Hi, our baling-press customers buy cylinders from us and then have to find their oil supply elsewhere. I want our own hydraulic power unit, with motor, pump and tank in one, to stand beside the press. Count on 300 a year at a works cost under 2,200 euros. The cylinders need 160 bar and at least 18 L/min, and the fitter must be able to set the limit anywhere from 40 to 160 bar. They take up to 6 litres out of the tank and give it back. They are on load a fifth of the time, and stall against their stop for up to half a second a minute. The halls are dusty, 5 to 30 °C. When the motor stops, the line must not drain back through the unit.

It gets 700 x 550 mm of floor and 950 mm of height, and the customers' lift tables take 180 kg, oil included. The motor is settled, as we have a contract for it: 7.5 kW, 400 V, 1450 rpm, 49 Nm, about 65 kg, frame 132S with feet 260 wide. Its FF300 flange has a 350 rim, a 250 x 5 spigot and four M16 bolts on 300; the shaft is 38 x 80, and the cowl ends 371 from the flange. The press's pressure hose ends in a G1/2 male stud, its return hose in an M20x1.5 swivel nut. One person must be able to change the filter from above, and to clean the tank with the motor left on.

We're a sheet-metal and machining shop. Our press brake can't fold a second full-height wall opposite the first, and there are only a few thousand euros for patterns and moulds. Late deliveries hurt us last year, so whatever makes and limits the pressure should be ours to build and repair.

## Design

## What 160 bar asks of a 49 Nm motor

At 1450 rpm and 95% volumetric efficiency, 18 L/min needs 13.1 cm³ a turn. At 160 bar and 90% mechanical efficiency, 49 Nm turns at most 17.3 cm³. The pump must also push its whole flow over the relief valve without overloading the motor, so I settle on 15.5 cm³:

- Flow: 15.5 × 1450 × 0.95 = 21.4 L/min.
- Torque at 160 bar: 15.5 × 16 / (2π × 0.9) = 44 Nm.
- Torque at 177 bar, with full flow over the relief valve: 48.5 Nm.

At the valve's highest setting the torque reaches 56 Nm, a short overload. Pump, tube and valve block are designed for 205 bar.

## Where the motor stands, and how much oil

| Choice | Option | Result |
|---|---|---|
| Layout | Motor upright on the lid, pump hanging in the oil | Chosen: 842 high; seal leakage falls back into the tank |
| | Motor lying on the lid | Motor, coupling and pump are 371 + 143 + 112 = 626 long, so the lid grows to nearly the full 700; the pump must lift its oil, and leaks reach the hall |
| | Motor beside the tank | Laid along the 700 side, its flange leaves 550 − 350 = 200 for the tank; needs a base frame and a coupling guard |
| Oil | 50 L | Chosen |
| | 105 L, five times the flow | 55 L more adds 48 kg: about 201 kg, over the limit |
| Cooling | Tank walls | Chosen |
| | Fan cooler | Costs money; needed if the pump idles at 3.5 bar or more between strokes |
| Pump | External gear | Chosen: two gears between bronze blocks, which we can make; only liners and seals are special bought parts |
| | Axial piston | Many lapped parts, against the cost aim |

The tank sheds about 1 m² × 12 W/m²K × 30 K = 0.36 kW with oil at 60 °C in a 30 °C hall. The pump loses 1 kW for a fifth of the time, and stalls add 7 kW × 0.5/60: together 0.26 kW. If the press idles the pump in between, each bar of back pressure adds 21.4/600 × 0.8 = 0.029 kW, so 3.5 bar uses up the rest. A thermostat, wired into the press's motor control, stops the motor at 60 °C.

Six litres out of a tank 534 x 334 inside lower the oil by 34 mm, from 327 to 293 above the ground. The strainer's openings end at 164, so it stays covered.

## A tank that our brake can fold

The trough is front wall, floor and a low back lip in one sheet. The back wall is a piece of its own, butt-welded 65 above the ground, because the brake can't fold a second full wall. Two end plates close the box and carry the feet. These sheets are 3 mm stainless, so floor and walls need no paint that could flake into the oil.

The bell housing's rim is 350 across and the tank 340 wide, so the motor's weight goes into the long walls rather than the middle of the lid. I estimate the first sway at about 40 Hz against the motor's 24 Hz; this is to be tested.

## Pump and coupling inside 143 mm

Motor face to pump face is 80 of shaft, a 20 gap for the spider, 36 of pump hub and 7 to the taper. One casting carries both faces, so the lid's flatness doesn't affect alignment.

The gears have 12 teeth of module 2.5, 36.5 outside, 30 wide, on 31.4 centres: 2π × 30 × (18.25² − 15.7² − 7.38²/12) = 15.5 cm³. Floating bronze blocks seal their sides, pressed on by outlet pressure. Body 74.2, blocks 2 × 22 and gears 30 leave 0.2 of end play, 0.12 to 0.28 with tolerances.

## Limiting and holding the pressure

The relief poppet sits on a 6 mm bore, 28.3 mm². Its spring of 48.6 N/mm is squeezed by 9.5, which gives 462 N and opens it at 163 bar. The screw's stops allow 1 to 11 mm of squeeze: 17 to 189 bar. The poppet's head, 20.84 in a bore of 21, is a damping piston against chatter.

A check valve in the pump's outlet keeps the line from draining back. The 15 x 2 tube carries 3.7 m/s, the 21 mm suction pipe 1.0 m/s.

## Pieces and processes at 300 a year

| Pieces | Material | Process and what it asks |
|---|---|---|
| Trough, back wall, end plates, baffle, clean-out cover | Stainless 304, 3 mm | Laser; folded with inside bends of 4, except baffle and cover; TIG, except cover |
| Drain and thermostat bosses | Stainless 304 | Turned, welded |
| Lid | S355, 3 mm | Laser, weld nuts, powder coat |
| Bell housing, filter head | A356 | Sand cast with 3° and 2° draft, then machined; patterns suit the small tooling money, dies would cost far more |
| Pump body, flange, cover | 6061-T6 | Milled |
| Gears | 16MnCr5 | Turned, hobbed, case hardened, ground |
| Bush blocks | CuSn12 | Milled, thrust face lapped |
| Coupling hubs | 6061-T6 | Turned, milled, broached |
| Spider; pressure seals | Polyurethane; NBR | Pressed in simple moulds |
| Valve block | C45 | Milled, zinc plated |
| Relief body, cap, screw | 11SMnPb30 | Turned, blackened |
| Relief seat, poppet | 100Cr6 | Turned, hardened, ground |
| Filter bowl, standpipe, cover | 6061-T6 | Turned; cover milled too |
| Pipes, pressure tube | S235 | Threaded; bent |
| Relief and element springs | Spring steel | Coiled |
| Gaskets; back-up strips | NBR; acetal | Cut from sheet, no dies |
| Labels | Aluminium 5052 | Cut from sheet |

Bought: motor, gauges, breather, strainer, check valve, filter element, hose, fittings, thermostat, bearing liners, seals and fasteners.

## Order of assembly

1. Weld the tank; fit drain plug, thermostat and level gauge.
2. Build the pump, measure its end play, run it in and check its flow.
3. Bolt it under the bell housing and fit its coupling half from inside.
4. Bolt the bell to the lid; add suction line, check valve, tube and filter head.
5. Lower the lid, screw it down, close the clean-out and drop in the filter.
6. Lower the motor with its coupling half.
7. Put the relief valve together full of oil; fit valve block, gauge and hose; fill, prove the joints, set and lock the valve.

## Check against the brief

| Target | Verdict |
|---|---|
| Under 2,200 euros | Not costed; the contract motor, no cooler, a gear pump, sand castings and die-free gaskets serve it; to be priced before release |
| 160 bar | Motor: met by calculation, 44 of 49 Nm. Valve: not shown, as it is set by its full-flow 177, and its opening only 3 bar above 160 is an estimate, to be measured before locking. Full flow over it takes 48.5 of the motor's 49 Nm and puts 177 on a stalled cylinder: ask the buyer if it may |
| 18 L/min | Met by calculation, 21.4; each pump is bench-tested |
| Limit 40 to 160 bar | Met by calculation: opens from 17 to 189; 3 below lowers the top to little more than 163 |
| 6 L borrowed | Met: the oil falls to 293, the strainer's openings end at 164. Cylinders with an area ratio above 1.6 return more than the filter element's 35 L/min and need a larger one; the buyer must give the ratio |
| Duty at 30 °C | Not shown, and to be tested: 0.26 kW against 0.36; idling and the press's own throttling losses come on top. Unless the buyer's press stops the motor between strokes, or idles the pump well below 3.5 bar, a cooler must be added |
| Hall at 5 °C | To be tested: a suddenly shut port may peak for milliseconds above the 205 bar designed for; see 3 below |
| Dust | To be tested: the lid has a gasket and the breather 40 micron foam, but the motor sits metal to metal on the bell housing, which is vented into the tank; see 5 below |
| No draining back | Check valve fitted; leakage to be tested |
| 700 x 550 x 950 | Met: 610 x 461 x 842 |
| 180 kg filled | About 153 by estimate; to be weighed |
| Motor and hose ends | Met: FF300 face, 38 bore, G1/2 port, M20x1.5 tee |
| Filter from above | Met, but the bowl with its drop pipe must be tilted out under the return hose; that the element's O-ring lifts the bowl is to be tested |
| Tank cleaned, motor on | Partly: a 160 opening reaches strainer and floor, but the floor behind the 210 high baffle is hard to reach, and about 2.4 L stays below the drain; see 4 below |
| Brake | Met: the back lip is only 30 high |
| Tooling money | Not costed: two patterns with their core boxes, and two simple moulds; get quotes first |
| Own pressure parts | Met for pump and relief valve if we can harden gears, seat and poppet ourselves, otherwise two hardeners must be lined up; liners and standard seals are bought |

One trade-off remains: reaching the pump means lifting the motor. Two hazards stay open until changes 1 and 2 below are made. The line stays under pressure after a stop, so the press's valve must let it down before anyone opens it. The valve block stands on one swivel fitting, so a second spanner must hold it whenever a hose is tightened.

The model that follows still lacks five changes. All hold up its release, 1 to 3 for safety, 4 and 5 for the brief:

1. Add a hand-operated bleed valve to the valve block, from the pressure line to the tank port; test it for leakage with the check valve.
2. Hold the valve block to the lid by a bracket that bears a hose's tightening torque.
3. Move the relief screw's inner stop outward, so that full flow can't go far above 177 bar; it has to be fitted to each valve's own spring, as 1 mm of squeeze is 17 bar and coiled springs differ by about that. The peaks are still to be tested.
4. Cut a second clean-out into the back wall, beyond the baffle, so that one person can wipe out both halves and the last 2.4 L. The filter bowl is lifted out first, as its drop pipe hangs behind the opening; the reach, and the sway with both openings cut, are to be tested.
5. Seal the joint between motor and bell housing, and fit a breather as fine as the 10 micron filter, to keep the hall's dust out of the oil.

design.py (build123d, millimetres) builds the pieces and their assembly, and ends with product, the parts list, where each made piece names the folder of its shop programs. Its other words: bodies: what moves as one, the first standing still; joins: how the copies of a body hold; joints: a tree, each at 0 in the pose drawn; after: joints that move first; holds_by: the pair that keeps a setting, or hand, or load; flexible: thin and springy; stops: copies that meet at the end of a range; couples: gears, screws, belts and cables; springs: their two ends; order: each copy with the way it comes from, and how far; show: about six seconds of the product at work; comes_out: pulls right out; yearly: how many are made in a year; spec: the ratings, loads, sizes and flows of such a product; drives: what moves each axis; tools: tool points with their payload; harnesses: wires and cables with their ends, holds and runs, cut to length; fills: oil, gas, sand, potting or vacuum in a vessel, not drawn; tolerances: datums, sizes and fits that matter, by piece. Part 1 of 5:

FILE: design.py
"""Hydraulic power unit: 65 L tank, 7.5 kW vertical motor, submerged gear pump, 21 L/min at 160 bar."""

from math import acos, copysign, cos, degrees, hypot, pi, radians, sin, tan

from build123d import *


# Threads: major diameter, pitch. The G sizes are ISO 228, UNF_7_8 is 7/8-14 UNF.
G14, G12, G34, UNF_7_8 = (13.16, 1.337), (20.96, 1.814), (26.44, 1.814), (22.23, 1.814)
M3, M4, M5, M6, M8, M10, M16 = (3, 0.5), (4, 0.7), (5, 0.8), (6, 1), (8, 1.25), (10, 1.5), (16, 2)
M12F, M20F, M22F, M25F, M26F, M30F = ((d, 1.5) for d in (12, 20, 22, 25, 26, 30))
PORT_DEPTH = {G14: 12.5, G12: 14.5, G34: 16.5}  # of full thread
TAP_DEPTH = {G14: 15.5, G12: 18.5, G34: 20.5}  # with two pitches for the tap's lead
STUD_L = {G14: 12, G12: 14, G34: 16}
TAP_DRILL = {G14: 11.8, G12: 19, G34: 24.5}
TAP_DRILL_DEPTH = {G14: 18, G12: 21.5, G34: 23.5}
CLEAR = {3: 3.4, 4: 4.5, 5: 5.5, 6: 6.6, 8: 9, 10: 11, 16: 18.5}

# Fasteners by thread size
HEX_AF = {5: 8, 6: 10, 10: 16, 12: 18, 16: 24}
HEX_HEAD_H, HEX_FACE, HEX_CHAMFER = {16: 10}, 0.96, 30  # the end face's diameter as a share of the flats, and the chamfer's angle
LOCKING_NUT = {6: (5.2, 7, 9.4, 8), 10: (8.4, 11.4, 15, 12.8)}  # height of the hexagon and in all, the collar's root and tip
CAP_HEAD = {5: (8.5, 4), 6: (10, 5), 8: (13, 6), 10: (16, 8)}  # diameter, key
PAN_HEAD = {3: (5.6, 2.4), 4: (8, 3.1), 5: (9.5, 3.7)}  # diameter, height
WASHER = {6: (6.4, 12, 1.6), 8: (8.4, 16, 1.6), 10: (10.5, 20, 2), 12: (13, 24, 2.5), 16: (17, 30, 3)}
WASHER_T = {d: size[2] for d, size in WASHER.items()}
WELD_NUT = {6: (11, 5, 8, 0.9), 10: (17, 8, 12.5, 1.3)}  # DIN 929: flats, height, the hole for its pilot and the pilot's length
WELD_STUD_L, WELD_STUD_FLANGE_D, WELD_STUD_FLANGE_T = 16, 7.5, 0.8  # ISO 13918 PT M6
PLUG_HEAD = {G14: (18, 3, 6), G12: (26, 4, 10)}  # diameter, height, key
DRAIN_SEAL, SERVICE_SEAL = (14, 18, 1.5), (21.5, 28.7, 2.5)  # inside, outside, thickness
PLUG_SOCKET_L, CIRCLIP_GAP = 7, 4

# Fits, on the diameter; the play comes off the shaft
RUN_PLAY, SEALED_PLAY, WELD_PLAY = 0.04, 0.08, 0.3
LIP_SQUEEZE, GASKET_SQUEEZE = 0.8, 0.25  # of bought seals, a side
GASKET_SHEET, BELL_GASKET_SHEET = 1.2, 2.5  # the cut gaskets before they are squeezed

# What the tools leave
DRILL_POINT, REAM_STOCK, REAM_RUN_OUT, CENTRE_D, CENTRE_ANGLE = 140, 0.2, 1, 4, 60
LEAD_IN, THREAD_CHAMFER, THREAD_RELIEF_L, THREAD_RELIEF_UNDER, THREAD_RELIEF_OVER = 0.5, 1, 3, 2.3, 0.5

# Tank. With the motor on top it first sways at about 40 Hz, well above the motor's 24 Hz.
SHEET, BEND_R, WELD_LEG = 3, 4, 4
TANK_L, TANK_W, TANK_H, FLOOR_Z = 540, 340, 435, 35
RIM, FOOT, CORNER_R = 30, 35, 6
TROUGH_L, LID_L, LID_W = TANK_L - 2 * SHEET, TANK_L + 2 * RIM, TANK_W + 2 * RIM
SEAM_Z = 65  # the back wall is welded to the trough here, as the brake's ram would meet a second full wall
ANCHOR_D, ANCHOR_OUT, ANCHOR_Y = 11, 19, 185
DRAIN_Z, DRAIN_BOSS_D, DRAIN_BOSS_L, DRAIN_COLLAR_D, DRAIN_COLLAR_T, DRAIN_FILLET, DRAIN_CHAMFER = 58, 22, 12, 28, 2, 2, 1
DRAIN_HOLE_D = 18
BAFFLE_X, BAFFLE_H, BAFFLE_NOTCH = 60, 210, 30
HATCH_X, HATCH_Z, HATCH_HOLE_D, HATCH_PCD, HATCH_D, HATCH_STUD_COUNT, HATCH_GASKET_T = -130, 185, 160, 190, 220, 8, 2  # the clean-out
THERMOSTAT_X, THERMOSTAT_Z, THERMOSTAT_AF, THERMOSTAT_HEX_L, PROBE_D, PROBE_L = 20, 120, 22, 10, 10, 20
SOCKET_L, SOCKET_BORE, SOCKET_DEPTH, SOCKET_PINS, SOCKET_PCD, SOCKET_PIN_D, SOCKET_PIN_L = 13, 10, 10, 4, 5, 1, 7  # M12 connector
LABEL_T, LABEL_R = 0.5, 2
DATA_LABEL, SERVICE_LABEL = (-52, 363, 132, 80), (-207, 370, 92, 66)  # x, z, width, height
OIL_LABEL, CODE_LABEL = (-207, 310, 92, 46), (-139, 377, 36, 52)

# Lid
GASKET_T, LID_T = 1, 3
LID_UNDER = TANK_H + GASKET_T
LID_TOP = LID_UNDER + LID_T
LID_SCREW_X, LID_SCREW_Y = (TANK_L + RIM) / 2, (TANK_W + RIM) / 2
LID_SCREWS_FRONT, LID_SCREWS_BACK = ([(k * LID_SCREW_X / 2, s * LID_SCREW_Y) for k in (-1, 0, 1)] for s in (-1, 1))
LID_SCREWS_END = [(s * LID_SCREW_X, k * LID_SCREW_Y) for s in (-1, 1) for k in (-1, 0, 1)]
LID_SCREWS = LID_SCREWS_FRONT + LID_SCREWS_BACK + LID_SCREWS_END

# Level gauge and filler breather
LEVEL_X, LEVEL_Z, LEVEL_CENTRES = 189, 327, 127
LEVEL_W, LEVEL_DEPTH, LEVEL_H, LEVEL_WALL, LEVEL_CAP_T = 34, 24, 151, 1.5, 2.5
LEVEL_WINDOW_W, LEVEL_WINDOW_H, LEVEL_EDGE_R, HOLLOW_BOLT_AF, HOLLOW_BOLT_HEAD_H = 22, 86, 2.5, 17, 6
LEVEL_TICKS, LEVEL_TICK_PITCH, LEVEL_TICK_ROWS, LEVEL_TICK_Y, LEVEL_TICK_L, LEVEL_TICK_W = 11, 6.5, 13, 4, 5, 0.6
THERMOMETER_D, THERMOMETER_L, THERMOMETER_Z, BULB_D, BULB_L = 3, 78, 12.5, 5, 8
LEVEL_CHANNEL_Z, LEVEL_CHANNEL_H, LEVEL_CHANNEL_L, LEVEL_SCALE_L, LEVEL_SCALE_T = 9, 10, 143, 96, 1
HOLLOW_BOLT_L, HOLLOW_BOLT_BORE, HOLLOW_BOLT_CROSS_D, LEVEL_SEAL_D = 35, 5, 4, 20
LEVEL_RING_CORD, LEVEL_RING_ROOM_D, LEVEL_RING_ROOM_L = 1.5, 12.4, 2
LEVEL_BOLTS = [(0, s * LEVEL_CENTRES / 2) for s in (-1, 1)]
FILLER_X, FILLER_Y, FILLER_HOLE_D, FILLER_FLANGE_D, FILLER_PCD = -238, -127, 30, 52, 41
BASKET_T, FILLER_FLANGE_TOP, FILLER_NECK_TOP = 0.5, 3, 22
FILLER_CAP_D, FILLER_CAP_Z, FILLER_CAP_TOP, FLUTES, FLUTE_D, FLUTE_DEPTH, FLUTE_L = 47, 10, 41, 12, 8, 1, 16
FILLER_CAP_WALL, FILLER_SLEEVE_D, FILLER_BORE, AIR_HOLE_D, AIR_HOLE_Z, FOAM_L = 2, 33, 25, 8, 31, 12
BASKET_D, BASKET_L, BASKET_WALL, BASKET_SLITS, BASKET_SLIT_Z, SLIT_W = 28, 64, 1, 12, (-59, -10), 2

# Bell housing: FF300 motor flange above, group 2 pump mount below
AXIS_X = -60
FLANGE_D, FLANGE_PCD, SPIGOT_D, SPIGOT_H = 350, 300, 250, 5
BELL_GASKET_T, BELL_RIM_T = 2, 30
MOTOR_Z = LID_TOP + BELL_GASKET_T + BELL_RIM_T
BELL_L, BELL_TOP_D, BELL_END_D, BELL_FLOOR_D, BELL_HOLE_D = 143, 230, 180, 168, 244
BELL_NECK_D, BELL_NECK_L, BELL_RECESS, BELL_MOUTH_D = BELL_HOLE_D - 1, 7, SPIGOT_H + 1, 231
PILOT_SEAT_L, BELL_DRAIN_D, BELL_DRAINS = 5, 10, [(s * 65, 0) for s in (-1, 1)]
BELL_FLOOR_T, BELL_PAD_H, BELL_PAD_MARGIN, BELL_RELIEF_D, BELL_FILLET, BELL_DRAFT = 16, 4, 1, 60, 4, 3
RIM_POCKET_W, RIM_POCKET_DEPTH, RIM_POCKET_ARC, RIM_POCKETS = 32, 20, 22, 8
BELL_CBORE_D, BELL_CBORE_DEPTH, BELL_VENT_D, BELL_VENT_DROP = 18, 12, 12, 52

# Gear pump, group 2, 15.5 cm3 a turn: 21 L/min at 1450 rpm, and 44 N m at 160 bar; heights count from its mounting face
PUMP_Z = MOTOR_Z - BELL_L
PILOT_D, PILOT_H, MOUNT_W, MOUNT_L, MOUNT_NEAR = 36.5, 5, 71.5, 96.2, 32.4
MODULE, TEETH, SHIFT, PRESSURE_ANGLE, GEAR_W, GEAR_CENTRES = 2.5, 12, 0.3, 20, 30, 31.4
GEAR_D = MODULE * (TEETH + 2 + 2 * SHIFT)
TIP_PLAY, SIDE_PLAY, INLET_THROAT, OUTLET_THROAT = 0.03, 0.05, 20, 14
CHAMBER_D = GEAR_D + 2 * TIP_PLAY
JOURNAL_D, LINER_D, LINER_L, BUSH_L, BUSH_WAIST_R = 18, 20, 20, 22, 5.5
GEAR_END, GEAR_CHAMFER, JOURNAL_FILLET = GEAR_W / 2 + BUSH_L - 1, 0.5, 0.8
TRAP_RELIEF_X, TRAP_RELIEF_W, TRAP_RELIEF_R, TRAP_RELIEF_DEPTH = 3.3, 8, 3, 1.5
LOAD_SEAL_R, LOAD_SEAL_W, LOAD_SEAL_T, LOAD_SEAL_EDGE_R, LOAD_SEAL_END = 13, 2.2, 2, 0.6, 185
RIM_FEED_W, RIM_FEED_DEPTH, RIM_FEED_END_R, RIM_FEED_ARC = 1, 0.5, 2.5, (-45, 130)
LOAD_GROOVE_W, LOAD_GROOVE_DEPTH, BACK_UP_W, BACK_UP_T = 3.2, 2.6, 3, 1
LEAK_GROOVE_W, LEAK_GROOVE_DEPTH, LEAK_GROOVE_X = 3, 1, -13
PUMP_FLANGE_W, PUMP_FLANGE_L, PUMP_FLANGE_T, PUMP_COVER_T, PUMP_CORNER_R = 90, 116, 20, 18, 10
PUMP_BODY_W, PUMP_BODY_SIDE, PUMP_BODY_R, PUMP_LOBE_R, PUMP_BLEND_R, PUMP_WAIST_W = 90, 78, 8, 37, 11, 30
PUMP_BODY_L = 2 * BUSH_L + GEAR_W + 4 * SIDE_PLAY
PUMP_MID_Y, PUMP_MID_Z = -GEAR_CENTRES / 2, -PUMP_FLANGE_T - PUMP_BODY_L / 2
GEAR_AXES = [(0, s * GEAR_CENTRES / 2) for s in (1, -1)]
BODY_RING_R, BODY_RING_CORD, BODY_GROOVE_W, BODY_GROOVE_DEPTH = 22.5, 2, 2.8, 1.55
PUMP_TIES = [(i * 30, k * 28) for i in (-1, 1) for k in (-1, 1)]
PUMP_DOWELS, DOWEL_D, DOWEL_L, DOWEL_ROOM = [(0, s * 46) for s in (-1, 1)], 8, 90, 8  # h8 pins, shut in between flange and cover
PUMP_MOUNTS = [(s * MOUNT_W / 2, y) for s in (-1, 1) for y in (MOUNT_NEAR, MOUNT_NEAR - MOUNT_L)]
SHAFT_HOLE_D, SHAFT_SEAL_D, SHAFT_SEAL_W, SHAFT_SEAL_Z = 19, 30, 7, -6
CIRCLIP_GROOVE_D, CIRCLIP_GROOVE_W, CIRCLIP_T, CIRCLIP_Z = 31.4, 1.3, 1.2, SHAFT_SEAL_Z + SHAFT_SEAL_W  # DIN 472
TAPER_D, TAPER_Z, TAPER_L, TAPER, PUMP_SHAFT_END = 17.2, 7, 22, 1 / 8, 41
WOODRUFF_D, WOODRUFF_W, WOODRUFF_H, WOODRUFF_TOP, WOODRUFF_WAY = 16, 4, 6.5, 9.6, 9.8  # DIN 6888
GAUGE_LINE, DRIVE_END = TAPER_Z - PUMP_MID_Z, PUMP_SHAFT_END - PUMP_MID_Z  # the drive gear's lengths count from the middle of its teeth
TAPER_START, TAPER_END = GAUGE_LINE - (JOURNAL_D - RUN_PLAY - TAPER_D) / TAPER, GAUGE_LINE + TAPER_L - 1
TAPER_END_D = TAPER_D - TAPER * (TAPER_END - GAUGE_LINE)
WOODRUFF_SEAT = (WOODRUFF_TOP + WOODRUFF_D / 2 - WOODRUFF_H, 0, GAUGE_LINE + TAPER_L / 2)

# Jaw coupling
COUPLING_D, COUPLING_GAP, JAW_L, JAW_BORE, JAWS = 86, 20, 18, 46, 3
SPIDER_D, SPIDER_RING_D, SPIDER_BORE, SPIDER_LEG_W, SPIDER_T, SPIDER_R = 85, 44, 28, 16, 18, 1
PIP_PCD, PIP_D, PIP_TIP_D, PIP_H = 66, 4, 3, 1.6  # the spider's soft pips take up the gap's tolerance and keep thrust off the pump
HUB_CHAMFER, HUB_FILLET = 1, 3
MOTOR_HUB_D, MOTOR_HUB_L, PUMP_HUB_D, HUB_DISC_T, PUMP_NUT_ROOM = 65, 70, 50, 16, 28
MOTOR_SHAFT_D, MOTOR_SHAFT_L, KEY_W, KEY_H, KEY_L, KEY_SEAT, KEYWAY = 38, 80, 10, 8, 63, 5, 3.3  # IEC 132
MOTOR_HUB_Z = MOTOR_Z - MOTOR_SHAFT_L
PUMP_HUB_Z = MOTOR_HUB_Z - COUPLING_GAP
PUMP_HUB_L = PUMP_HUB_Z - PUMP_Z - TAPER_Z
SET_SCREW_L, LOCK_WASHER_D, LOCK_WASHER_T = 10, 18, 1

# Motor, bought as a unit: the stock AIR132S4 of GOST 31606, whose frame 132S has 7.5 kW, the FF300 flange and the 38 x 80 shaft.
# Heights count from its flange face.
FLANGE_T, FLANGE_BLEND_R, BARREL_R, FRAME_Z0, FRAME_Z1, BEAD_D = 15, 110, 103, 17, 280, 10
FIN_R, FIN_PITCH, FIN_FIRST, FIN_Z0, FIN_Z1, SIDE_FINS, FRONT_FINS = 122, 15.5, 26, 50, 254, 9, 4
FIN_ROOT_T, FIN_TIP_T, FIN_RUN_OUT, FIN_END_R = 5, 2.5, 15, 6
LUG_ANGLE, LUG_R, LUG_TOP, LUG_W, LUG_L, COWL_LUG_W, LUG_COUNT = -90, 123, 41, 28, 30, 16, 3
AXIS_HEIGHT, FEET_W, FEET_L, FEET_T, FEET_HOLES_X, FEET_HOLES_Z, FEET_SHOULDER, FEET_HOLE_D = 132, 260, 180, 18, 216, 140, 89, 12
FEET_Z, FEET_SOLE_X, FEET_LEG_X, FEET_RIB_T = FEET_SHOULDER + FEET_HOLES_Z / 2, 68, 80, 9
FEET_ROOT_R, FEET_RIB_ANGLE, FEET_LEG_ANGLES = 98, 35, (42.5, 53.5)  # where leg and rib leave the barrel
COWL_Z0, COWL_STEP, COWL_STEP_H, COWL_INSET, COWL_SHOULDER, COWL_TOP, COWL_TOP_R = 252, 298, 3, 2, 340, 371, 89
COWL_T, COWL_BEND_R, COWL_SCREW_Z = 1, 10, 272
GRILLE_R, GRILLE_HOLE, GRILLE_PITCH = 72, 8, 11
PLATE_ANGLE, PLATE_R, PLATE_Z, PLATE_W, PLATE_H, PLATE_RIVET_IN, PLATE_RIVET_D = -42, 118, 156, 40, 82, 3, 3.5
EYE_Z, EYE_BOSS_D, EYE_BOSS_R = 194, 24, 126
EYE_THREAD_L, FLANGE_THREAD_L, SHIELD_THREAD_L, SHORT_THREAD_L = 19, 19, 15, 7
SHIELD_SCREW_R, SHIELD_SPIGOT_R, SHIELD_SPIGOT_L, SHIELD_WALL, SHIELD_HUB_R, SHIELD_BOSS_D = 111, 97, 5, 6, 50, 18
STATOR_D, STATOR_BORE, CORE_Z0, CORE_Z1, AIR_GAP, STATOR_SLOTS, ROTOR_SLOTS = 192, 125, 72, 228, 0.4, 36, 28
SLOT_LIP, SLOT_DEPTH, SLOT_MOUTH, SLOT_WIDTHS, SLOT_LINER_T, SLOT_LINER_OUT = 1.5, 18, 3, (5.6, 8.4), 0.4, 5
BAR_DEPTH, BAR_WIDTHS, END_RING_D, END_RING_BORE, END_RING_L = 20, (6, 2.4), 123, 81, 12
VANES, VANE_R, VANE_W, VANE_L, BLADE_T = 10, 50, 16, 30, 3
END_WINDING_R, END_WINDING_L, END_WINDING_EDGE_R, CORE_SEAT_D, CORE_COLLAR_D = 88, 40, 9, 48, 52
BEARING_BORE, BEARING_D, BEARING_W, BEARINGS_Z, BEARING_SHOULDER_D = 40, 80, 18, (12, 281), 70  # 6208
BALL_D, BALL_PCD, BALLS, RACE_GAP, BALL_CAGE_W, BALL_CAGE_T = 12, 60, 9, 7, 4, 2
MOTOR_SEAL_D, MOTOR_SEAL_W, MOTOR_SEALS_Z, SHIELD_BORE = 55, 7, (1, 304), 42
SHIELD_RECESS, REAR_SHIELD_T = 8, 8
WAVES, WAVE_WASHER_D, WAVE_WASHER_T, WAVE_ROOM, WAVE_SQUEEZE = 4, 79, 0.5, 2.5, 0.3  # the wave washer is 4 high when free
FAN_SEAT_D, FAN_FLAT, FAN_Z0, FAN_Z1, FAN_R, FAN_BLADES = 32, 2, 314, 342, 104, 9
FAN_HUB_D, FAN_DISC_D, FAN_TOP, FAN_TOP_R, SHAFT_TOP = 46, 178, 354, (62, 90), 347
FAN_CLIP_BORE, FAN_CLIP_D, FAN_CLIP_T, FAN_GROOVE_W = 30.3, 38, 1.5, 1.6  # DIN 471

# Terminal box; depths count from its back
BOX_Z, BOX_PAD_Y, BOX_W, BOX_H, BOX_BACK_H, BOX_DEPTH, BOX_WALL, BOX_R = 96, 122, 104, 98, 86, 58, 4, 8
BOX_PAD_W, BOX_PAD_DEPTH, BOX_FLANGE_T, BOX_BOSS_D, BOX_BOSS_L = 98, 42, 5, 11, 10
COVER_W, COVER_H, COVER_T, COVER_R, COVER_WALL = 120, 114, 7, 7, 3
CROWN_W, CROWN_H, CROWN_RISE, CROWN_CORNER, CROWN_FOOT_W, CROWN_FOOT_CORNER, CROWN_EDGE_R = 88, 78, 14, 4, 106, 12, 2
COVER_SCREWS = [(i * 53, k * 50) for i in (-1, 1) for k in (-1, 1)]
BOX_SCREWS, BOX_THREAD_L = [(i * 42.5, k * 17) for i in (-1, 1) for k in (-1, 1)], 10
GLAND_PITCH, GLAND_DEPTH, GLAND_L, GLAND_BORE, GLAND_DOME_D, GLAND_THREAD_L = 39, 32, 28, 16, 27, 6
GLAND_AF, GLAND_HEX_L, GLAND_NUT_AF, GLAND_NUT_Z = 30, 5, 29, (7, 21)
GLAND_SEAL_D, GLAND_SEAL_BORE, GLAND_SEAL_L, GLAND_SEAL_ROOM, GLAND_DISC_Z, GLAND_DISC_T = 20, 13, 9, 8, 10, 2
LEAD_WINDOW_W, LEAD_WINDOW_H, LEAD_WINDOW_Y, LEAD_LANE, LEAD_PITCH = 88, 14, -31, 28, 4
BOARD_Y, BOARD_TOP, STUD_PITCH, STUD_COLLAR_H, LUG_T, LINK_T, THIN_NUT_H = 8, 14, 20, 3, 1, 1, 2.5
STUD_ROOT_D, STUD_ROOT_L, STUD_COLLAR_D, STUD_H, BARRIER_T, BOARD_SCREW_Z, BOARD_CBORE_D = 6, 6, 10, 16, 2, 9, 8.5
STUDS = [(i * STUD_PITCH / 2, BOARD_Y + k * STUD_PITCH) for i in (1, -1) for k in (-1, 0, 1)]
BOARD_SCREWS = [(0, BOARD_Y + k * STUD_PITCH / 2) for k in (-1, 1)]
LUG_Z = BOARD_TOP + STUD_COLLAR_H
LINK_Z = LUG_Z + LUG_T + THIN_NUT_H
EARTH_BOSS, LEAD_LENGTHS = (41, 33, 10), (85, 95, 122)
PROTECTOR_W, PROTECTOR_L, PROTECTOR_T, PROTECTOR_Z, PROTECTOR_BED, PROTECTOR_LEAD_L = 9, 16, 5, 49, 1, 78
STRIP_W, STRIP_H, STRIP_L, STRIP_Z, STRIP_PITCH, CONTACT_D, CONTACT_BORE, CONTACT_L = 22, 12, 18, 38, 12, 4, 3, 12
STRIP_POLES, STRIP_THREAD_L = [(s * STRIP_PITCH / 2, 0) for s in (-1, 1)], 6

# Valve block, on the pressure line's bulkhead fitting; its sizes count from the inlet's axis at mid height
INLET_X, INLET_Y, BLOCK_Z = 174, -100, 508
BLOCK_W, BLOCK_L, BLOCK_H, BLOCK_EDGE, BLOCK_CHAMFER = 60, 65, 40, 15, 0.5
BLOCK_RIGHT, BLOCK_BACK = BLOCK_W - BLOCK_EDGE, BLOCK_L - BLOCK_EDGE
TANK_PORT_Y = 30
CAVITY_X, GALLERY_D, GAUGE_GALLERY_D, TANK_GALLERY_L = 23, 8, 9, 29
CAVITY_MOUTH_D, CAVITY_MOUTH_L, CAVITY_THREAD_L = 23.8, 3.2, 17  # size 10 two-way cavity
CAVITY_D, CAVITY_L, CAVITY_NOSE_D, CAVITY_NOSE_L = 20.5, 23.5, 15.87, 34
BULKHEAD_AF, BULKHEAD_WASHER, BULKHEAD_UP, ADAPTER_HEX_L, ADAPTER_NUT_Z = 30, (23, 37, 3), 24, 13, 14.5
BULKHEAD_HOLE_D, BULKHEAD_DOWN, BULKHEAD_NUT_H, ADAPTER_GRIP = 22.5, 31, 7, 13

# Relief cartridge; lengths count from the block's back face. It can be set to open from 17 to 189 bar.
# As set it opens at 163 bar and passes the pump's whole flow at 177, which is within the motor's rated torque.
RELIEF_AF, RELIEF_HEX_L, RELIEF_BARREL_D, RELIEF_L = 32, 14, 30.5, 84
RELIEF_NOSE_L, RELIEF_WAIST_D, RELIEF_NECK_D, RELIEF_THREAD_L = 33, 18, 19.8, 13
NOSE_GROOVE_D, NOSE_GROOVE_W, NOSE_GROOVE_Z, OUTLET_D, OUTLET_Z = 13, 2.4, -26.5, 5, -18.5
SEAT_D, SEAT_BORE, SEAT_L, SEAT_PRESS, SEAT_CHAMFER = 10, 6, 10, 0.03, 0.2
SEAT_Z = SEAT_L - RELIEF_NOSE_L
POPPET_D, POPPET_NECK_D, POPPET_TIP_D, POPPET_ANGLE, POPPET_RAMP_L, POPPET_LIFT = 9, 7, 3, 60, 2, 3  # a blunt cone has little flow force
POPPET_GUIDE_Z, POPPET_HEAD_T, POPPET_STEM_D, POPPET_FLAT, POPPET_FILLET = -14, 4, 11, 0.6, 0.8
POPPET_TIP_Z, POPPET_NECK_Z = (SEAT_Z + (d - SEAT_BORE) / 2 / tan(radians(POPPET_ANGLE)) for d in (POPPET_TIP_D, POPPET_NECK_D))
SPRING_D, SPRING_WIRE, SPRING_COILS, SPRING_FREE, SPRING_FITTED, SPRING_Z = 20, 3.5, 7, 54, 44.5, 9
SPRING_ROOM_D, SPRING_ROOM_Z, DAMPER_PLAY = 21, 4, 0.16
POPPET_HEAD_D = SPRING_ROOM_D - DAMPER_PLAY
PISTON_D, PISTON_L, PISTON_GROOVE_D, PISTON_GROOVE_W, ADJUSTER_L, ADJUSTER_KEY = 23, 10, 19.8, 2.7, 54, 6
PISTON_PLAY = 0.2  # the cap's thread guides the piston, whose O-ring bears only return pressure
KEY_PILOT_D, KEY_PILOT_L, PISTON_LEAD_IN_D, PISTON_LEAD_IN_L = 6.1, 8, 24.4, 1.2
ADJUSTER_Z, ADJUST_IN, ADJUST_OUT = SPRING_Z + SPRING_FITTED, 1.5, 8.5
RELIEF_CAP_T, RELIEF_CAP_L = 6, RELIEF_L - ADJUSTER_Z - PISTON_L - ADJUST_OUT
CAP_ROOM_Z, POPPET_HEAD_Z, POPPET_END_Z = RELIEF_L - RELIEF_CAP_L - 1, SPRING_Z - POPPET_HEAD_T, ADJUSTER_Z - POPPET_LIFT

# Pressure gauge, size 63; lengths count from the back of its case
GAUGE_ADAPTER_L, GAUGE_ADAPTER_AF, GAUGE_NECK_D, GAUGE_NECK_Z, GAUGE_SQUARE, GAUGE_SQUARE_L = 24, 17, 15, (7, 9), 14, 11
GAUGE_D, GAUGE_BEZEL_D, GAUGE_BEZEL_L, GAUGE_L, GAUGE_WALL, GAUGE_EDGE_R = 62, 67, 7, 33, 0.8, 2.5
FILL_PLUG_D, FILL_PLUG_HEAD_D, FILL_PLUG_H = 6, 12, 6
DIAL_Z, DIAL_T, WINDOW_Z, WINDOW_T, DIAL_ZERO, DIAL_SWEEP, DIAL_BAR = 24, 0.8, 29, 3, 225, 270, 250
DIAL_TICKS, TICK_R, TICK_W, TICK_DEPTH = {10: 3, 50: 5.5}, 27, 0.7, 0.3  # the length of the tick at every 10 and 50 bar
POINTER_Z, POINTER_T, POINTER_L, POINTER_TAIL, POINTER_TAIL_W, POINTER_HUB_D = 27, 0.6, 25, 11, 3, 6
GAUGE_BORE, GAUGE_WASHER_D, GAUGE_WASHER_BORE, GAUGE_WASHER_T = 3, 9.5, 5, 1.5
BOURDON_R, BOURDON_Z, BOURDON_W, BOURDON_T, BOURDON_WALL, BOURDON_ARC = 23, 8.5, 11, 3, 0.7, 250
MOVEMENT_W, MOVEMENT_Z, MOVEMENT_T, SECTOR_Y, SECTOR_Z, SECTOR_T, PINION_D, ARBOR_D = 10, 8, 2, -11, 14, 1, 3.8, 1.5

# Return filter; heights count from the lid. Element and bowl lift out together by the bail, and bring the dirt with them.
FILTER_X, FILTER_Y, FILTER_FLANGE_D, FILTER_FLANGE_TOP, FILTER_EAR_R = 172, 116, 88, 7, 7
FILTER_CENTRES = 90
FILTER_BOLTS = [(s * FILTER_CENTRES / 2, 0) for s in (-1, 1)]
HEAD_D, HEAD_TOP, HEAD_PLATE_T, FILTER_COVER_W, FILTER_COVER_R, FILTER_COVER_T = 70, 44, 8, 77, 7, 9
FILTER_SCREWS = [(i * (FILTER_COVER_W / 2 - FILTER_COVER_R), k * (FILTER_COVER_W / 2 - FILTER_COVER_R)) for i in (-1, 1) for k in (-1, 1)]
HEAD_BORE, HEAD_THROAT, HEAD_LEDGE_Z, HEAD_SPIGOT_D, HEAD_SPIGOT_L, FILTER_HOLE_D = 58, 53, 2, 68, 12, 69
HEAD_DRAFT, HEAD_FILLET, HEAD_LEAD_IN, EAR_PAD_X, EAR_PAD_Z = 2, 2.5, 1, 39, 6
FILTER_PORT_Y, FILTER_PORT_Z, FILTER_PAD_W, FILTER_PAD_TOP = 44, 22, 32, 35.5
COVER_SPIGOT_L, COVER_POCKET_D, FILTER_PLAY = 5, 40, 0.4
COVER_RING_BORE, COVER_RING_CORD, COVER_RING_ROOM = 60, 3, 2.4
BOWL_L, BOWL_BORE, BOWL_COLLAR_T, BOWL_FLOOR_T, BOWL_BOSS_D, BOWL_BOSS_L = 139, 49, 4, 6, 30, 22  # from under its collar
BOWL_Z, BOWL_FLOOR_Z, BOWL_END_Z = HEAD_LEDGE_Z + GASKET_T, BOWL_FLOOR_T - BOWL_L, -BOWL_L - BOWL_BOSS_L
STANDPIPE_AF, STANDPIPE_H, STANDPIPE_STUD_L, STANDPIPE_NECK_D, STANDPIPE_BORE = 32, 20, 12, 18.4, 14
STANDPIPE_SEAT_D, STANDPIPE_SEAT_L, FUNNEL_D, FUNNEL_L = 22, 15, 28, 5
ELEMENT_D, ELEMENT_L, ELEMENT_CAP_T, BAIL_W, BAIL_H, BAIL_T, BAIL_R = 44, 120, 6, 32, 33.5, 4, 10
NIPPLE_L, NIPPLE_PLAY, NIPPLE_GROOVE_D, NIPPLE_GROOVE_W, NIPPLE_GROOVE_Z = 13, 0.2, 19.6, 2.1, -9
PLEATS, PLEAT_DEPTH, PLEAT_W, PLEAT_T = 20, 8, 3.4, 0.8
BYPASS_BORE, BYPASS_DISC_D, BYPASS_DISC_T, BYPASS_STEM_D, BYPASS_LIFT = 10, 14, 2, 8, 3
BYPASS_SPRING_D, BYPASS_SPRING_WIRE, BYPASS_SPRING_L = 12, 1, 16  # 22 long when free: 13 N, which 1.7 bar overcomes
BYPASS_CAGE_D, BYPASS_CAGE_BORE, BYPASS_WINDOWS, BYPASS_WINDOW_W = 18, 14.2, 4, 6
HOLD_SPRING_D, HOLD_SPRING_WIRE, HOLD_SPRING_COILS, HOLD_SPRING_FREE = 39, 3, 3, 42  # 47 N; it lifts the unscrewed cover by 8
HOLD_SPRING_FITTED = HEAD_TOP - BOWL_Z - BOWL_FLOOR_Z - STANDPIPE_H - ELEMENT_L
DROP_PIPE_D, DROP_PIPE_WALL, DROP_PIPE_L, DROP_PIPE_MITRE = 21.3, 2.6, 120, 45  # DN15
DROP_PIPE_BORE = DROP_PIPE_D - 2 * DROP_PIPE_WALL

# Lines
STUD_AF, STUD_HEX_L, ELBOW_HEX_L, STUD_NECK_L = {G14: 19, G12: 27, G34: 36}, 10, 8, 2
PORT_RING = {G14: (11.6, 16.5), G12: (18.5, 23.9), G34: (23.9, 29.2)}  # DIN 3869 profile rings, inside and outside
PORT_RING_T, PORT_RING_ROOM, PORT_RING_PLAY = 1.5, 1.2, 0.6
ADJUSTABLE_END = {G12: (18, 23.6, 28.5), G34: (23.5, 29.1, 35)}  # ISO 1179-3: the neck, and the retaining ring's bore and outside
ELBOW_CORD, RETAINING_RING_T, ELBOW_WASHER_T, ELBOW_THREAD_TOP = 2.6, 2, 3, 17
SUCTION_ELBOW_REACH, SUCTION_ELBOW_W, SUCTION_PIPE_D, SUCTION_PIPE_BORE, SUCTION_PIPE_L = 35, 34, 27, 21, 80
PIPE_CHAMFER, PIPE_SPARE_THREAD, PIPE_RUN_OUT = 1, 2, 5
STRAINER_D, STRAINER_L, STRAINER_WALL, STRAINER_SLITS, STRAINER_RIM = 64, 115, 1, 30, 8
TUBE_D, TUBE_WALL, TUBE_BEND_R, TUBE_SOCKET = 15, 2, 38, 7  # ISO 8434-1 15L
TUBE_CONE_D, TUBE_CONE_ANGLE, TUBE_NUT_AF, TUBE_NUT_GRIP, TUBE_NUT_TOP, TUBE_NUT_PLAY = 17.3, 24, 27, 10, 7, 0.4
CUTTING_RING_D, CUTTING_RING_NOSE, CUTTING_RING_COLLAR, CUTTING_RING_END = 19.5, 4, (1, 2.5), 4.25
TUBE_BORE = TUBE_D - 2 * TUBE_WALL
HOSE_D, HOSE_BORE, FERRULE_D, FERRULE_L, SWIVEL_AF, SWIVEL_GRIP, SWIVEL_HEX_TOP, SWIVEL_TOP = 20.5, 12.7, 24, 38, 24, 11, 3, 8
CRIMPS, CRIMP_W, CRIMP_DEPTH, CRIMP_Z, HOSE_END_NECK_D, HOSE_END_NECK = 8, 8, 0.4, 5, 15, 11
TANK_ELBOW_REACH, TANK_ELBOW_RISE, TANK_ELBOW_NECK_D, TANK_ELBOW_BODY_L, FITTING_W = 32, 36, 17, 19, 21
CONE_D, CONE_TIP_D, CONE_ANGLE, SWIVEL_GAP, SWIVEL_THREAD_L, BLANKING_CAP_T = 16, 12.5, 60, 1, 14, 5  # the swivels seal metal to metal
FITTING_BORE, HOSE_END_BORE, FERRULE_FLOOR, HOSE_NIPPLE_L = 12, 10, 3, 36
RETURN_STUD_L, RETURN_STUD_HEX_L, TEE_L, TEE_BRANCH_Z, TEE_BRANCH_L = 19, 7, 42, 19.5, 28
HOSE_ELBOW_REACH, HOSE_ELBOW_RISE, HOSE_ELBOW_R, HOSE_ELBOW_D = 26, 37, 17, 14
HOSE_STRAIGHT, HOSE_FRONT_R, HOSE_FRONT_TURN, HOSE_BACK_R = 45, 112, 42, 117  # 102 inside the tightest bend, where this hose bears 90

# Check valve, in the pump's outlet; lengths count from the port's face. When the motor stops, the line keeps its pressure,
# which the gauge shows and the relief valve limits, until the served machine's valve lets it down.
CHECK_AF, CHECK_HEX_L, CHECK_L, CHECK_BORE, CHECK_SEAT_Z, CHECK_CEILING_Z, CHECK_LIFT = 32, 38, 50, 20, 5, 36, 4
CHECK_TIP_D, CHECK_NECK_D, CHECK_GUIDE_Z, CHECK_PASSAGE_D, CHECK_WINDOW_D, CHECK_WINDOW_Z = 9, 14, 16, 10, 6, 12
CHECK_SPRING_D, CHECK_SPRING_WIRE, CHECK_SPRING_L, CHECK_POCKET_D = 15, 1, 16, 15.5  # 23 long when free: 5 N, which 0.5 bar overcomes
CHECK_SPRING_Z = CHECK_CEILING_Z - CHECK_SPRING_L

UP = (Align.CENTER, Align.CENTER, Align.MIN)
CUT = Mode.SUBTRACT
PX, NX, PY, NY, PZ, NZ = (1, 0, 0), (-1, 0, 0), (0, 1, 0), (0, -1, 0), (0, 0, 1), (0, 0, -1)


def facing(at, way, x=None):
    """A place whose z points along way."""
    return Location(Plane(at, x_dir=x or (PY if way[0] else PX), z_dir=way))


def polar(r, angle):
    return r * cos(radians(angle)), r * sin(radians(angle))


def circle_of(d, count, start=0):
    return [polar(d / 2, start + 360 * k / count) for k in range(count)]


def point(place, x=0, y=0, z=0):
    return list((place * Pos(x, y, z)).position)


MOTOR_BOLTS, BELL_SCREWS, HATCH_STUDS = circle_of(FLANGE_PCD, 4, 45), circle_of(FLANGE_PCD, 4), circle_of(HATCH_PCD, HATCH_STUD_COUNT, 180 / HATCH_STUD_COUNT)
FILLER_SCREWS, SHIELD_SCREWS = circle_of(FILLER_PCD, 3, 30), circle_of(2 * SHIELD_SCREW_R, LUG_COUNT, LUG_ANGLE)
COWL_SCREWS = [Rot(0, 0, LUG_ANGLE + 360 * k / LUG_COUNT) * facing((LUG_R, 0, COWL_SCREW_Z), PX) for k in range(LUG_COUNT)]

# Where the modules stand
FLIP = Rot(180, 0, 0)
DRAIN_AT = facing((0, -TANK_W / 2, DRAIN_Z), NY)
HATCH_AT = facing((HATCH_X, TANK_W / 2, HATCH_Z), PY)
THERMOSTAT_AT = facing((THERMOSTAT_X, TANK_W / 2, THERMOSTAT_Z), PY)
LEVEL_AT = facing((LEVEL_X, -TANK_W / 2, LEVEL_Z), NY)
FILLER_AT = Pos(FILLER_X, FILLER_Y, LID_TOP)
MOTOR_AT = Pos(AXIS_X, 0, MOTOR_Z)
BOX_PAD = facing((0, -BOX_PAD_Y, BOX_Z), NY)
BOX_AT = MOTOR_AT * BOX_PAD
PLATE_PAD = Rot(0, 0, PLATE_ANGLE) * facing((PLATE_R, 0, PLATE_Z), PX)
PROTECTOR_BED_AT = facing((0, PROTECTOR_BED - END_WINDING_R, PROTECTOR_Z), NY)
STRIP_SEAT = facing((0, BOX_WALL - BOX_BACK_H / 2, STRIP_Z + STRIP_L / 2), PY)
STRIP_AT = BOX_AT * Pos(0, BOX_WALL - BOX_BACK_H / 2 + STRIP_H / 2, STRIP_Z)
EARTH_PAD = facing((0, -LUG_R, (FRAME_Z0 + LUG_TOP) / 2), NY)
GLANDS = [facing((BOX_W / 2, s * GLAND_PITCH / 2, GLAND_DEPTH), PX, PZ) for s in (-1, 1)]
SET_SCREW_HOLE = facing((MOTOR_HUB_D / 2, 0, MOTOR_SHAFT_L / 2), PX)
PUMP_AT = Pos(AXIS_X, 0, PUMP_Z)
GEARS_AT = PUMP_AT * Pos(0, PUMP_MID_Y, PUMP_MID_Z)
PUMP_ENDS = [GEARS_AT, GEARS_AT * FLIP]
PUMP_INLET, PUMP_OUTLET = facing((-PUMP_BODY_W / 2, 0, 0), NX, NZ), facing((PUMP_BODY_W / 2, 0, 0), PX)
SUCTION_AT = GEARS_AT * PUMP_INLET
SUCTION_PIPE_AT = GEARS_AT * Pos(-PUMP_BODY_W / 2 - SUCTION_ELBOW_REACH, 0, STUD_L[G34] - SUCTION_ELBOW_REACH) * FLIP
DELIVERY_AT = GEARS_AT * PUMP_OUTLET
BULKHEAD_AT = Pos(INLET_X, INLET_Y, LID_TOP + BULKHEAD_WASHER[2])
TUBE_ENDS = [DELIVERY_AT * Pos(0, 0, CHECK_L), BULKHEAD_AT * Pos(0, 0, -BULKHEAD_DOWN) * FLIP]
TUBE_START = Vector(point(DELIVERY_AT, z=CHECK_L - TUBE_SOCKET))
TUBE_RUN = Vector(point(BULKHEAD_AT, z=TUBE_SOCKET - BULKHEAD_DOWN)) - TUBE_START
TUBE_PATH = [(0, 0, 0), (TUBE_RUN.X + TUBE_RUN.Y, 0, 0), (TUBE_RUN.X, TUBE_RUN.Y, 0), tuple(TUBE_RUN)]
BLOCK_AT = Pos(INLET_X, INLET_Y, BLOCK_Z)
SWIVEL_L = BLOCK_Z - BLOCK_H / 2 - LID_TOP - BULKHEAD_WASHER[2] - BULKHEAD_UP
INLET_PORT, SERVICE_PORT = facing((0, 0, -BLOCK_H / 2), NZ), facing((0, 0, BLOCK_H / 2), PZ)
TANK_PORT, GAUGE_PORT = facing((-BLOCK_EDGE, TANK_PORT_Y, 0), NX, PZ), facing((BLOCK_RIGHT, 0, 0), PX)
CAVITY = facing((CAVITY_X, BLOCK_BACK, 0), PY)
RELIEF_AT = BLOCK_AT * CAVITY
GAUGE_WASHER_Z = GAUGE_ADAPTER_L - STUD_L[G14] - GAUGE_WASHER_T
GAUGE_AT = BLOCK_AT * GAUGE_PORT * Pos(0, 0, GAUGE_ADAPTER_L + GAUGE_SQUARE_L)
FILTER_AT = Pos(FILTER_X, FILTER_Y, LID_TOP)
FILTER_PORT = facing((0, FILTER_PORT_Y, FILTER_PORT_Z), PY, PZ)
BOWL_AT = FILTER_AT * Pos(0, 0, BOWL_Z)
ELEMENT_AT = BOWL_AT * Pos(0, 0, BOWL_FLOOR_Z + STANDPIPE_H)
BYPASS_AT = ELEMENT_AT * Pos(0, 0, ELEMENT_L - ELEMENT_CAP_T) * FLIP
DROP_PIPE_AT = BOWL_AT * Pos(0, 0, BOWL_END_Z + STUD_L[G12]) * FLIP
RETURN_AT = FILTER_AT * FILTER_PORT
TEE_AT = RETURN_AT * Pos(0, 0, RETURN_STUD_L)
TEE_BRANCH_AT = TEE_AT * facing((TEE_BRANCH_L, 0, TEE_BRANCH_Z), PX)
HOSE_END_AT = BLOCK_AT * Pos(-BLOCK_EDGE - TANK_ELBOW_REACH, TANK_PORT_Y, TANK_ELBOW_RISE)
HOSE_ELBOW_AT = facing(point(TEE_AT, z=TEE_L), PY, PZ)
HOSE_START = Vector(point(HOSE_END_AT, z=HOSE_END_NECK + FERRULE_FLOOR))
HOSE_RUN = Vector(point(HOSE_ELBOW_AT, HOSE_ELBOW_RISE + FERRULE_FLOOR, 0, HOSE_ELBOW_REACH)) - HOSE_START


# ---------------------------------------------------------------- features

def rod(d, z0, z1, mode=Mode.ADD):
    with Locations((0, 0, min(z0, z1))):
        Cylinder(d / 2, abs(z1 - z0), align=UP, mode=mode)


def bore(d, z0, z1):
    rod(d, z0, z1, CUT)


def cone(d0, d1, z0, z1, mode=Mode.ADD):
    (z0, d0), (z1, d1) = sorted(((z0, d0), (z1, d1)))
    with Locations((0, 0, z0)):
        Cone(d0 / 2, d1 / 2, z1 - z0, align=UP, mode=mode)


def groove(d, floor_d, z0, z1):
    """Turns a diameter d down to floor_d between two heights."""
    bore(d + 1, z0, z1)
    rod(floor_d, z0, z1)


def point_length(d, angle=DRILL_POINT):
    return d / 2 / tan(radians(angle / 2))


def drilled(d, z0, z1):
    """A blind hole from z0 to z1, and the drill's point beyond."""
    bore(d, z0, z1)
    cone(d, 0, z1, z1 + copysign(point_length(d), z1 - z0), CUT)


def reamed(d, z0, z1):
    bore(d, z0, z1)
    drilled(d - REAM_STOCK, z0, z1 + copysign(REAM_RUN_OUT, z1 - z0))


def centre_holes(z0, z1):
    for z, way in ((z0, 1), (z1, -1)):
        cone(CENTRE_D, 0, z, z + way * point_length(CENTRE_D, CENTRE_ANGLE), CUT)


def circles_at(part, z, d=None):
    """The round edges at a height, or only that of diameter d."""
    return [e for e in part.edges().filter_by(GeomType.CIRCLE) if abs(e.arc_center.Z - z) < 1e-3 and (d is None or abs(2 * e.radius - d) < 1e-3)]


def brick(xs, ys, zs, mode=Mode.ADD):
    with Locations((sum(xs) / 2, sum(ys) / 2, sum(zs) / 2)):
        Box(*(abs(b - a) for a, b in (xs, ys, zs)), mode=mode)


def half_section(*points, round_at=(), radius=0):
    """The (r, z) outline of a turned shape, with the corners round_at rounded."""
    with BuildSketch(Plane.XZ) as section:
        Polygon(*points, align=None)
        if round_at:
            fillet([section.vertices().sort_by_distance(points[k])[0] for k in round_at], radius)
    return section.sketch


def rounded(w, h, r, z=0, y=0):
    with BuildSketch(Plane.XY.offset(z)) as outline:
        with Locations((0, y)):
            RectangleRounded(w, h, r)
    return outline.sketch


def hexagon(af, z0, z1):
    """A hexagon with its corners turned off."""
    face = af * HEX_FACE / 2
    with BuildPart(mode=Mode.PRIVATE) as p:
        with BuildSketch(Plane.XY.offset(z0)):
            RegularPolygon(af / 2, 6, major_radius=False)
        extrude(amount=z1 - z0)
        for z, way in ((z0, 1), (z1, -1)):
            revolve(half_section((face, z), (af * 0.7, z + way * (af * 0.7 - face) * tan(radians(HEX_CHAMFER))), (af * 0.7, z)), Axis.Z, mode=CUT)
    return p.part


def key_socket(af, z):
    with BuildSketch(Plane.XY.offset(z)) as outline:
        RegularPolygon(af / 2, 6, major_radius=False)
    return outline.sketch


def port(thread):
    """An ISO 228 port under the current place."""
    bore(thread[0], 0, -TAP_DEPTH[thread])
    drilled(TAP_DRILL[thread], 0, -TAP_DRILL_DEPTH[thread])


# ---------------------------------------------------------------- standard parts

def make_ring(inner, outer, length):
    """A washer, a liner, or the room of a coil spring."""
    with BuildPart() as p:
        rod(outer, 0, length)
        bore(inner, 0, length)
    return p.part


def make_cap_screw(d, length):
    head, key = CAP_HEAD[d]
    with BuildPart() as p:
        rod(head, 0, d)
        chamfer(p.edges().sort_by(Axis.Z)[-1], d / 12)
        rod(d, -length, 0)
        extrude(key_socket(key, d), -0.55 * d, mode=CUT)
    return p.part


def make_hex_bolt(d, length):
    with BuildPart() as p:
        add(hexagon(HEX_AF[d], 0, HEX_HEAD_H[d]))
        rod(d, -length, 0)
    return p.part


def make_pan_screw(d, length):
    head, height = PAN_HEAD[d]
    with BuildPart() as p:
        rod(head, 0, height)
        fillet(p.edges().sort_by(Axis.Z)[-1], 0.55 * height)
        rod(d, -length, 0)
        with Locations(Pos(0, 0, height), Pos(0, 0, height) * Rot(0, 0, 90)):
            Box(d, d / 5, height, mode=CUT)
    return p.part


def make_set_screw(d, length):
    with BuildPart() as p:
        rod(d, -length, 0)
        chamfer(p.edges().sort_by(Axis.Z)[0], 0.6)
        extrude(key_socket(d / 2, 0), -d / 2, mode=CUT)
    return p.part


def make_nut(d, height, af=None):
    with BuildPart() as p:
        add(hexagon(af or HEX_AF[d], 0, height))
        bore(d, 0, height)
    return p.part


def make_locking_nut(d):
    """An ISO 7040 nut with a nylon insert."""
    hex_h, height, root, tip = LOCKING_NUT[d]
    with BuildPart() as p:
        add(hexagon(HEX_AF[d], 0, hex_h))
        cone(root, tip, hex_h, height)
        bore(d, 0, height)
    return p.part


def make_weld_nut(d):
    af, height, hole, pilot_l = WELD_NUT[d]
    with BuildPart() as p:
        add(hexagon(af, 0, height))
        rod(hole - WELD_PLAY, -pilot_l, 0)
        bore(d, -pilot_l, height)
    return p.part


def make_weld_stud():
    with BuildPart() as p:
        rod(WELD_STUD_FLANGE_D, 0, WELD_STUD_FLANGE_T)
        rod(M6[0], 0, WELD_STUD_L)
        chamfer(circles_at(p, WELD_STUD_L), LEAD_IN)
    return p.part


def make_dowel():
    with BuildPart() as p:
        rod(DOWEL_D, 0, DOWEL_L)
        chamfer(p.edges().filter_by(GeomType.CIRCLE), DOWEL_D / 10)
    return p.part


def make_o_ring(inner, cord):
    with BuildPart() as p:
        Torus((inner + cord) / 2, cord / 2)
    return p.part


def make_lip_seal(shaft, outer, width):
    a, b = shaft / 2 - LIP_SQUEEZE, outer / 2
    with BuildPart() as p:
        revolve(half_section((a, 1), (a + 2, 1), (a + 2, width - 2), (b - 1.5, width - 2), (b - 1.5, 0), (b, 0), (b, width), (a + 1, width), (a, 2.5)), Axis.Z)
    return p.part

def make_circlip(inner, outer, thickness):
    with BuildPart() as p:
        add(make_ring(inner, outer, thickness))
        brick((0, outer), (-CIRCLIP_GAP / 2, CIRCLIP_GAP / 2), (0, thickness), CUT)
    return p.part


def make_plug(thread):
    """A DIN 908 collar plug with a hexagon socket."""
    head, height, key = PLUG_HEAD[thread]
    with BuildPart() as p:
        rod(head, 0, height)
        chamfer(p.edges().sort_by(Axis.Z)[-1], 0.6)
        rod(thread[0], -STUD_L[thread], 0)
        extrude(key_socket(key, height), -PLUG_SOCKET_L, mode=CUT)
    return p.part


def make_parallel_key():
    with BuildPart() as p:
        with BuildSketch(Plane.YZ):
            SlotOverall(KEY_L, KEY_W, rotation=90)
        extrude(amount=KEY_H)
    return p.part


def make_woodruff_key():
    with BuildPart() as p:
        with Locations(facing((WOODRUFF_D / 2 - WOODRUFF_H, 0, 0), PY)):
            Cylinder(WOODRUFF_D / 2, WOODRUFF_W)
        split(bisect_by=Plane.YZ, keep=Keep.BOTTOM)
    return p.part


# ---------------------------------------------------------------- tank and lid

def folded(plane, *middle_line):
    """The section of a sheet that is bent along this middle line."""
    with BuildSketch(plane) as section:
        with BuildLine():
            FilletPolyline(*middle_line, radius=BEND_R + SHEET / 2)
        trace(line_width=SHEET)
    return section.sketch


def make_trough():
    wall, floor, top = (TANK_W - SHEET) / 2, FLOOR_Z + SHEET / 2, TANK_H - SHEET / 2
    with BuildPart() as p:
        extrude(folded(Plane.YZ, (-LID_W / 2, top), (-wall, top), (-wall, floor), (wall, floor), (wall, SEAM_Z)), TROUGH_L / 2, both=True)
        with Locations(*LID_SCREWS_FRONT):
            bore(CLEAR[6], TANK_H - SHEET, TANK_H)
        with Locations(DRAIN_AT):
            bore(DRAIN_HOLE_D, -SHEET, 0)
        with Locations(LEVEL_AT), Locations(*LEVEL_BOLTS):
            bore(CLEAR[10], -SHEET, 0)
    return p.part


def make_back_wall():
    wall, top = (TANK_W - SHEET) / 2, TANK_H - SHEET / 2
    with BuildPart() as p:
        extrude(folded(Plane.YZ, (wall, SEAM_Z), (wall, top), (LID_W / 2, top)), TROUGH_L / 2, both=True)
        with Locations(*LID_SCREWS_BACK):
            bore(CLEAR[6], TANK_H - SHEET, TANK_H)
        with Locations(HATCH_AT):
            bore(HATCH_HOLE_D, -SHEET, 0)
        with Locations(THERMOSTAT_AT):
            bore(DRAIN_HOLE_D, -SHEET, 0)
    return p.part


def make_end_plate():
    top = TANK_H - SHEET / 2
    with BuildPart() as p:
        extrude(folded(Plane.XZ, (RIM, top), (-SHEET / 2, top), (-SHEET / 2, SHEET / 2), (FOOT, SHEET / 2)), LID_W / 2, both=True)
        fillet(p.edges().filter_by(Axis.Z).filter_by_position(Axis.X, RIM - 1, FOOT + 1), CORNER_R)
        with Locations(*[(x - TANK_L / 2, y) for x, y in LID_SCREWS_END if x > 0]):
            bore(CLEAR[6], TANK_H - SHEET, TANK_H)
        with Locations((ANCHOR_OUT, -ANCHOR_Y), (ANCHOR_OUT, ANCHOR_Y)):
            bore(ANCHOR_D, 0, SHEET)
    return p.part


def make_weld_bead():
    """The filler of the fillet weld between an end plate and the walls, as it is laid."""
    wall, top = TANK_W / 2, TANK_H - SHEET - BEND_R
    with BuildPart() as p:
        with BuildLine(Plane.YZ):
            FilletPolyline((-wall, top), (-wall, FLOOR_Z), (wall, FLOOR_Z), (wall, top), radius=BEND_R + SHEET)
        with BuildSketch(Plane.XY.offset(top)):
            Polygon((0, -wall), (-WELD_LEG, -wall), (0, -wall - WELD_LEG), align=None)
        sweep()
    return p.part


def make_baffle():
    with BuildPart() as p:
        with BuildSketch() as outline:
            Rectangle(TANK_W - 2 * SHEET, BAFFLE_H, align=(Align.CENTER, Align.MIN))
            chamfer(outline.vertices().group_by(Axis.Y)[0], BAFFLE_NOTCH)  # both halves of the tank drain through the corners
        extrude(amount=SHEET)
    return p.part
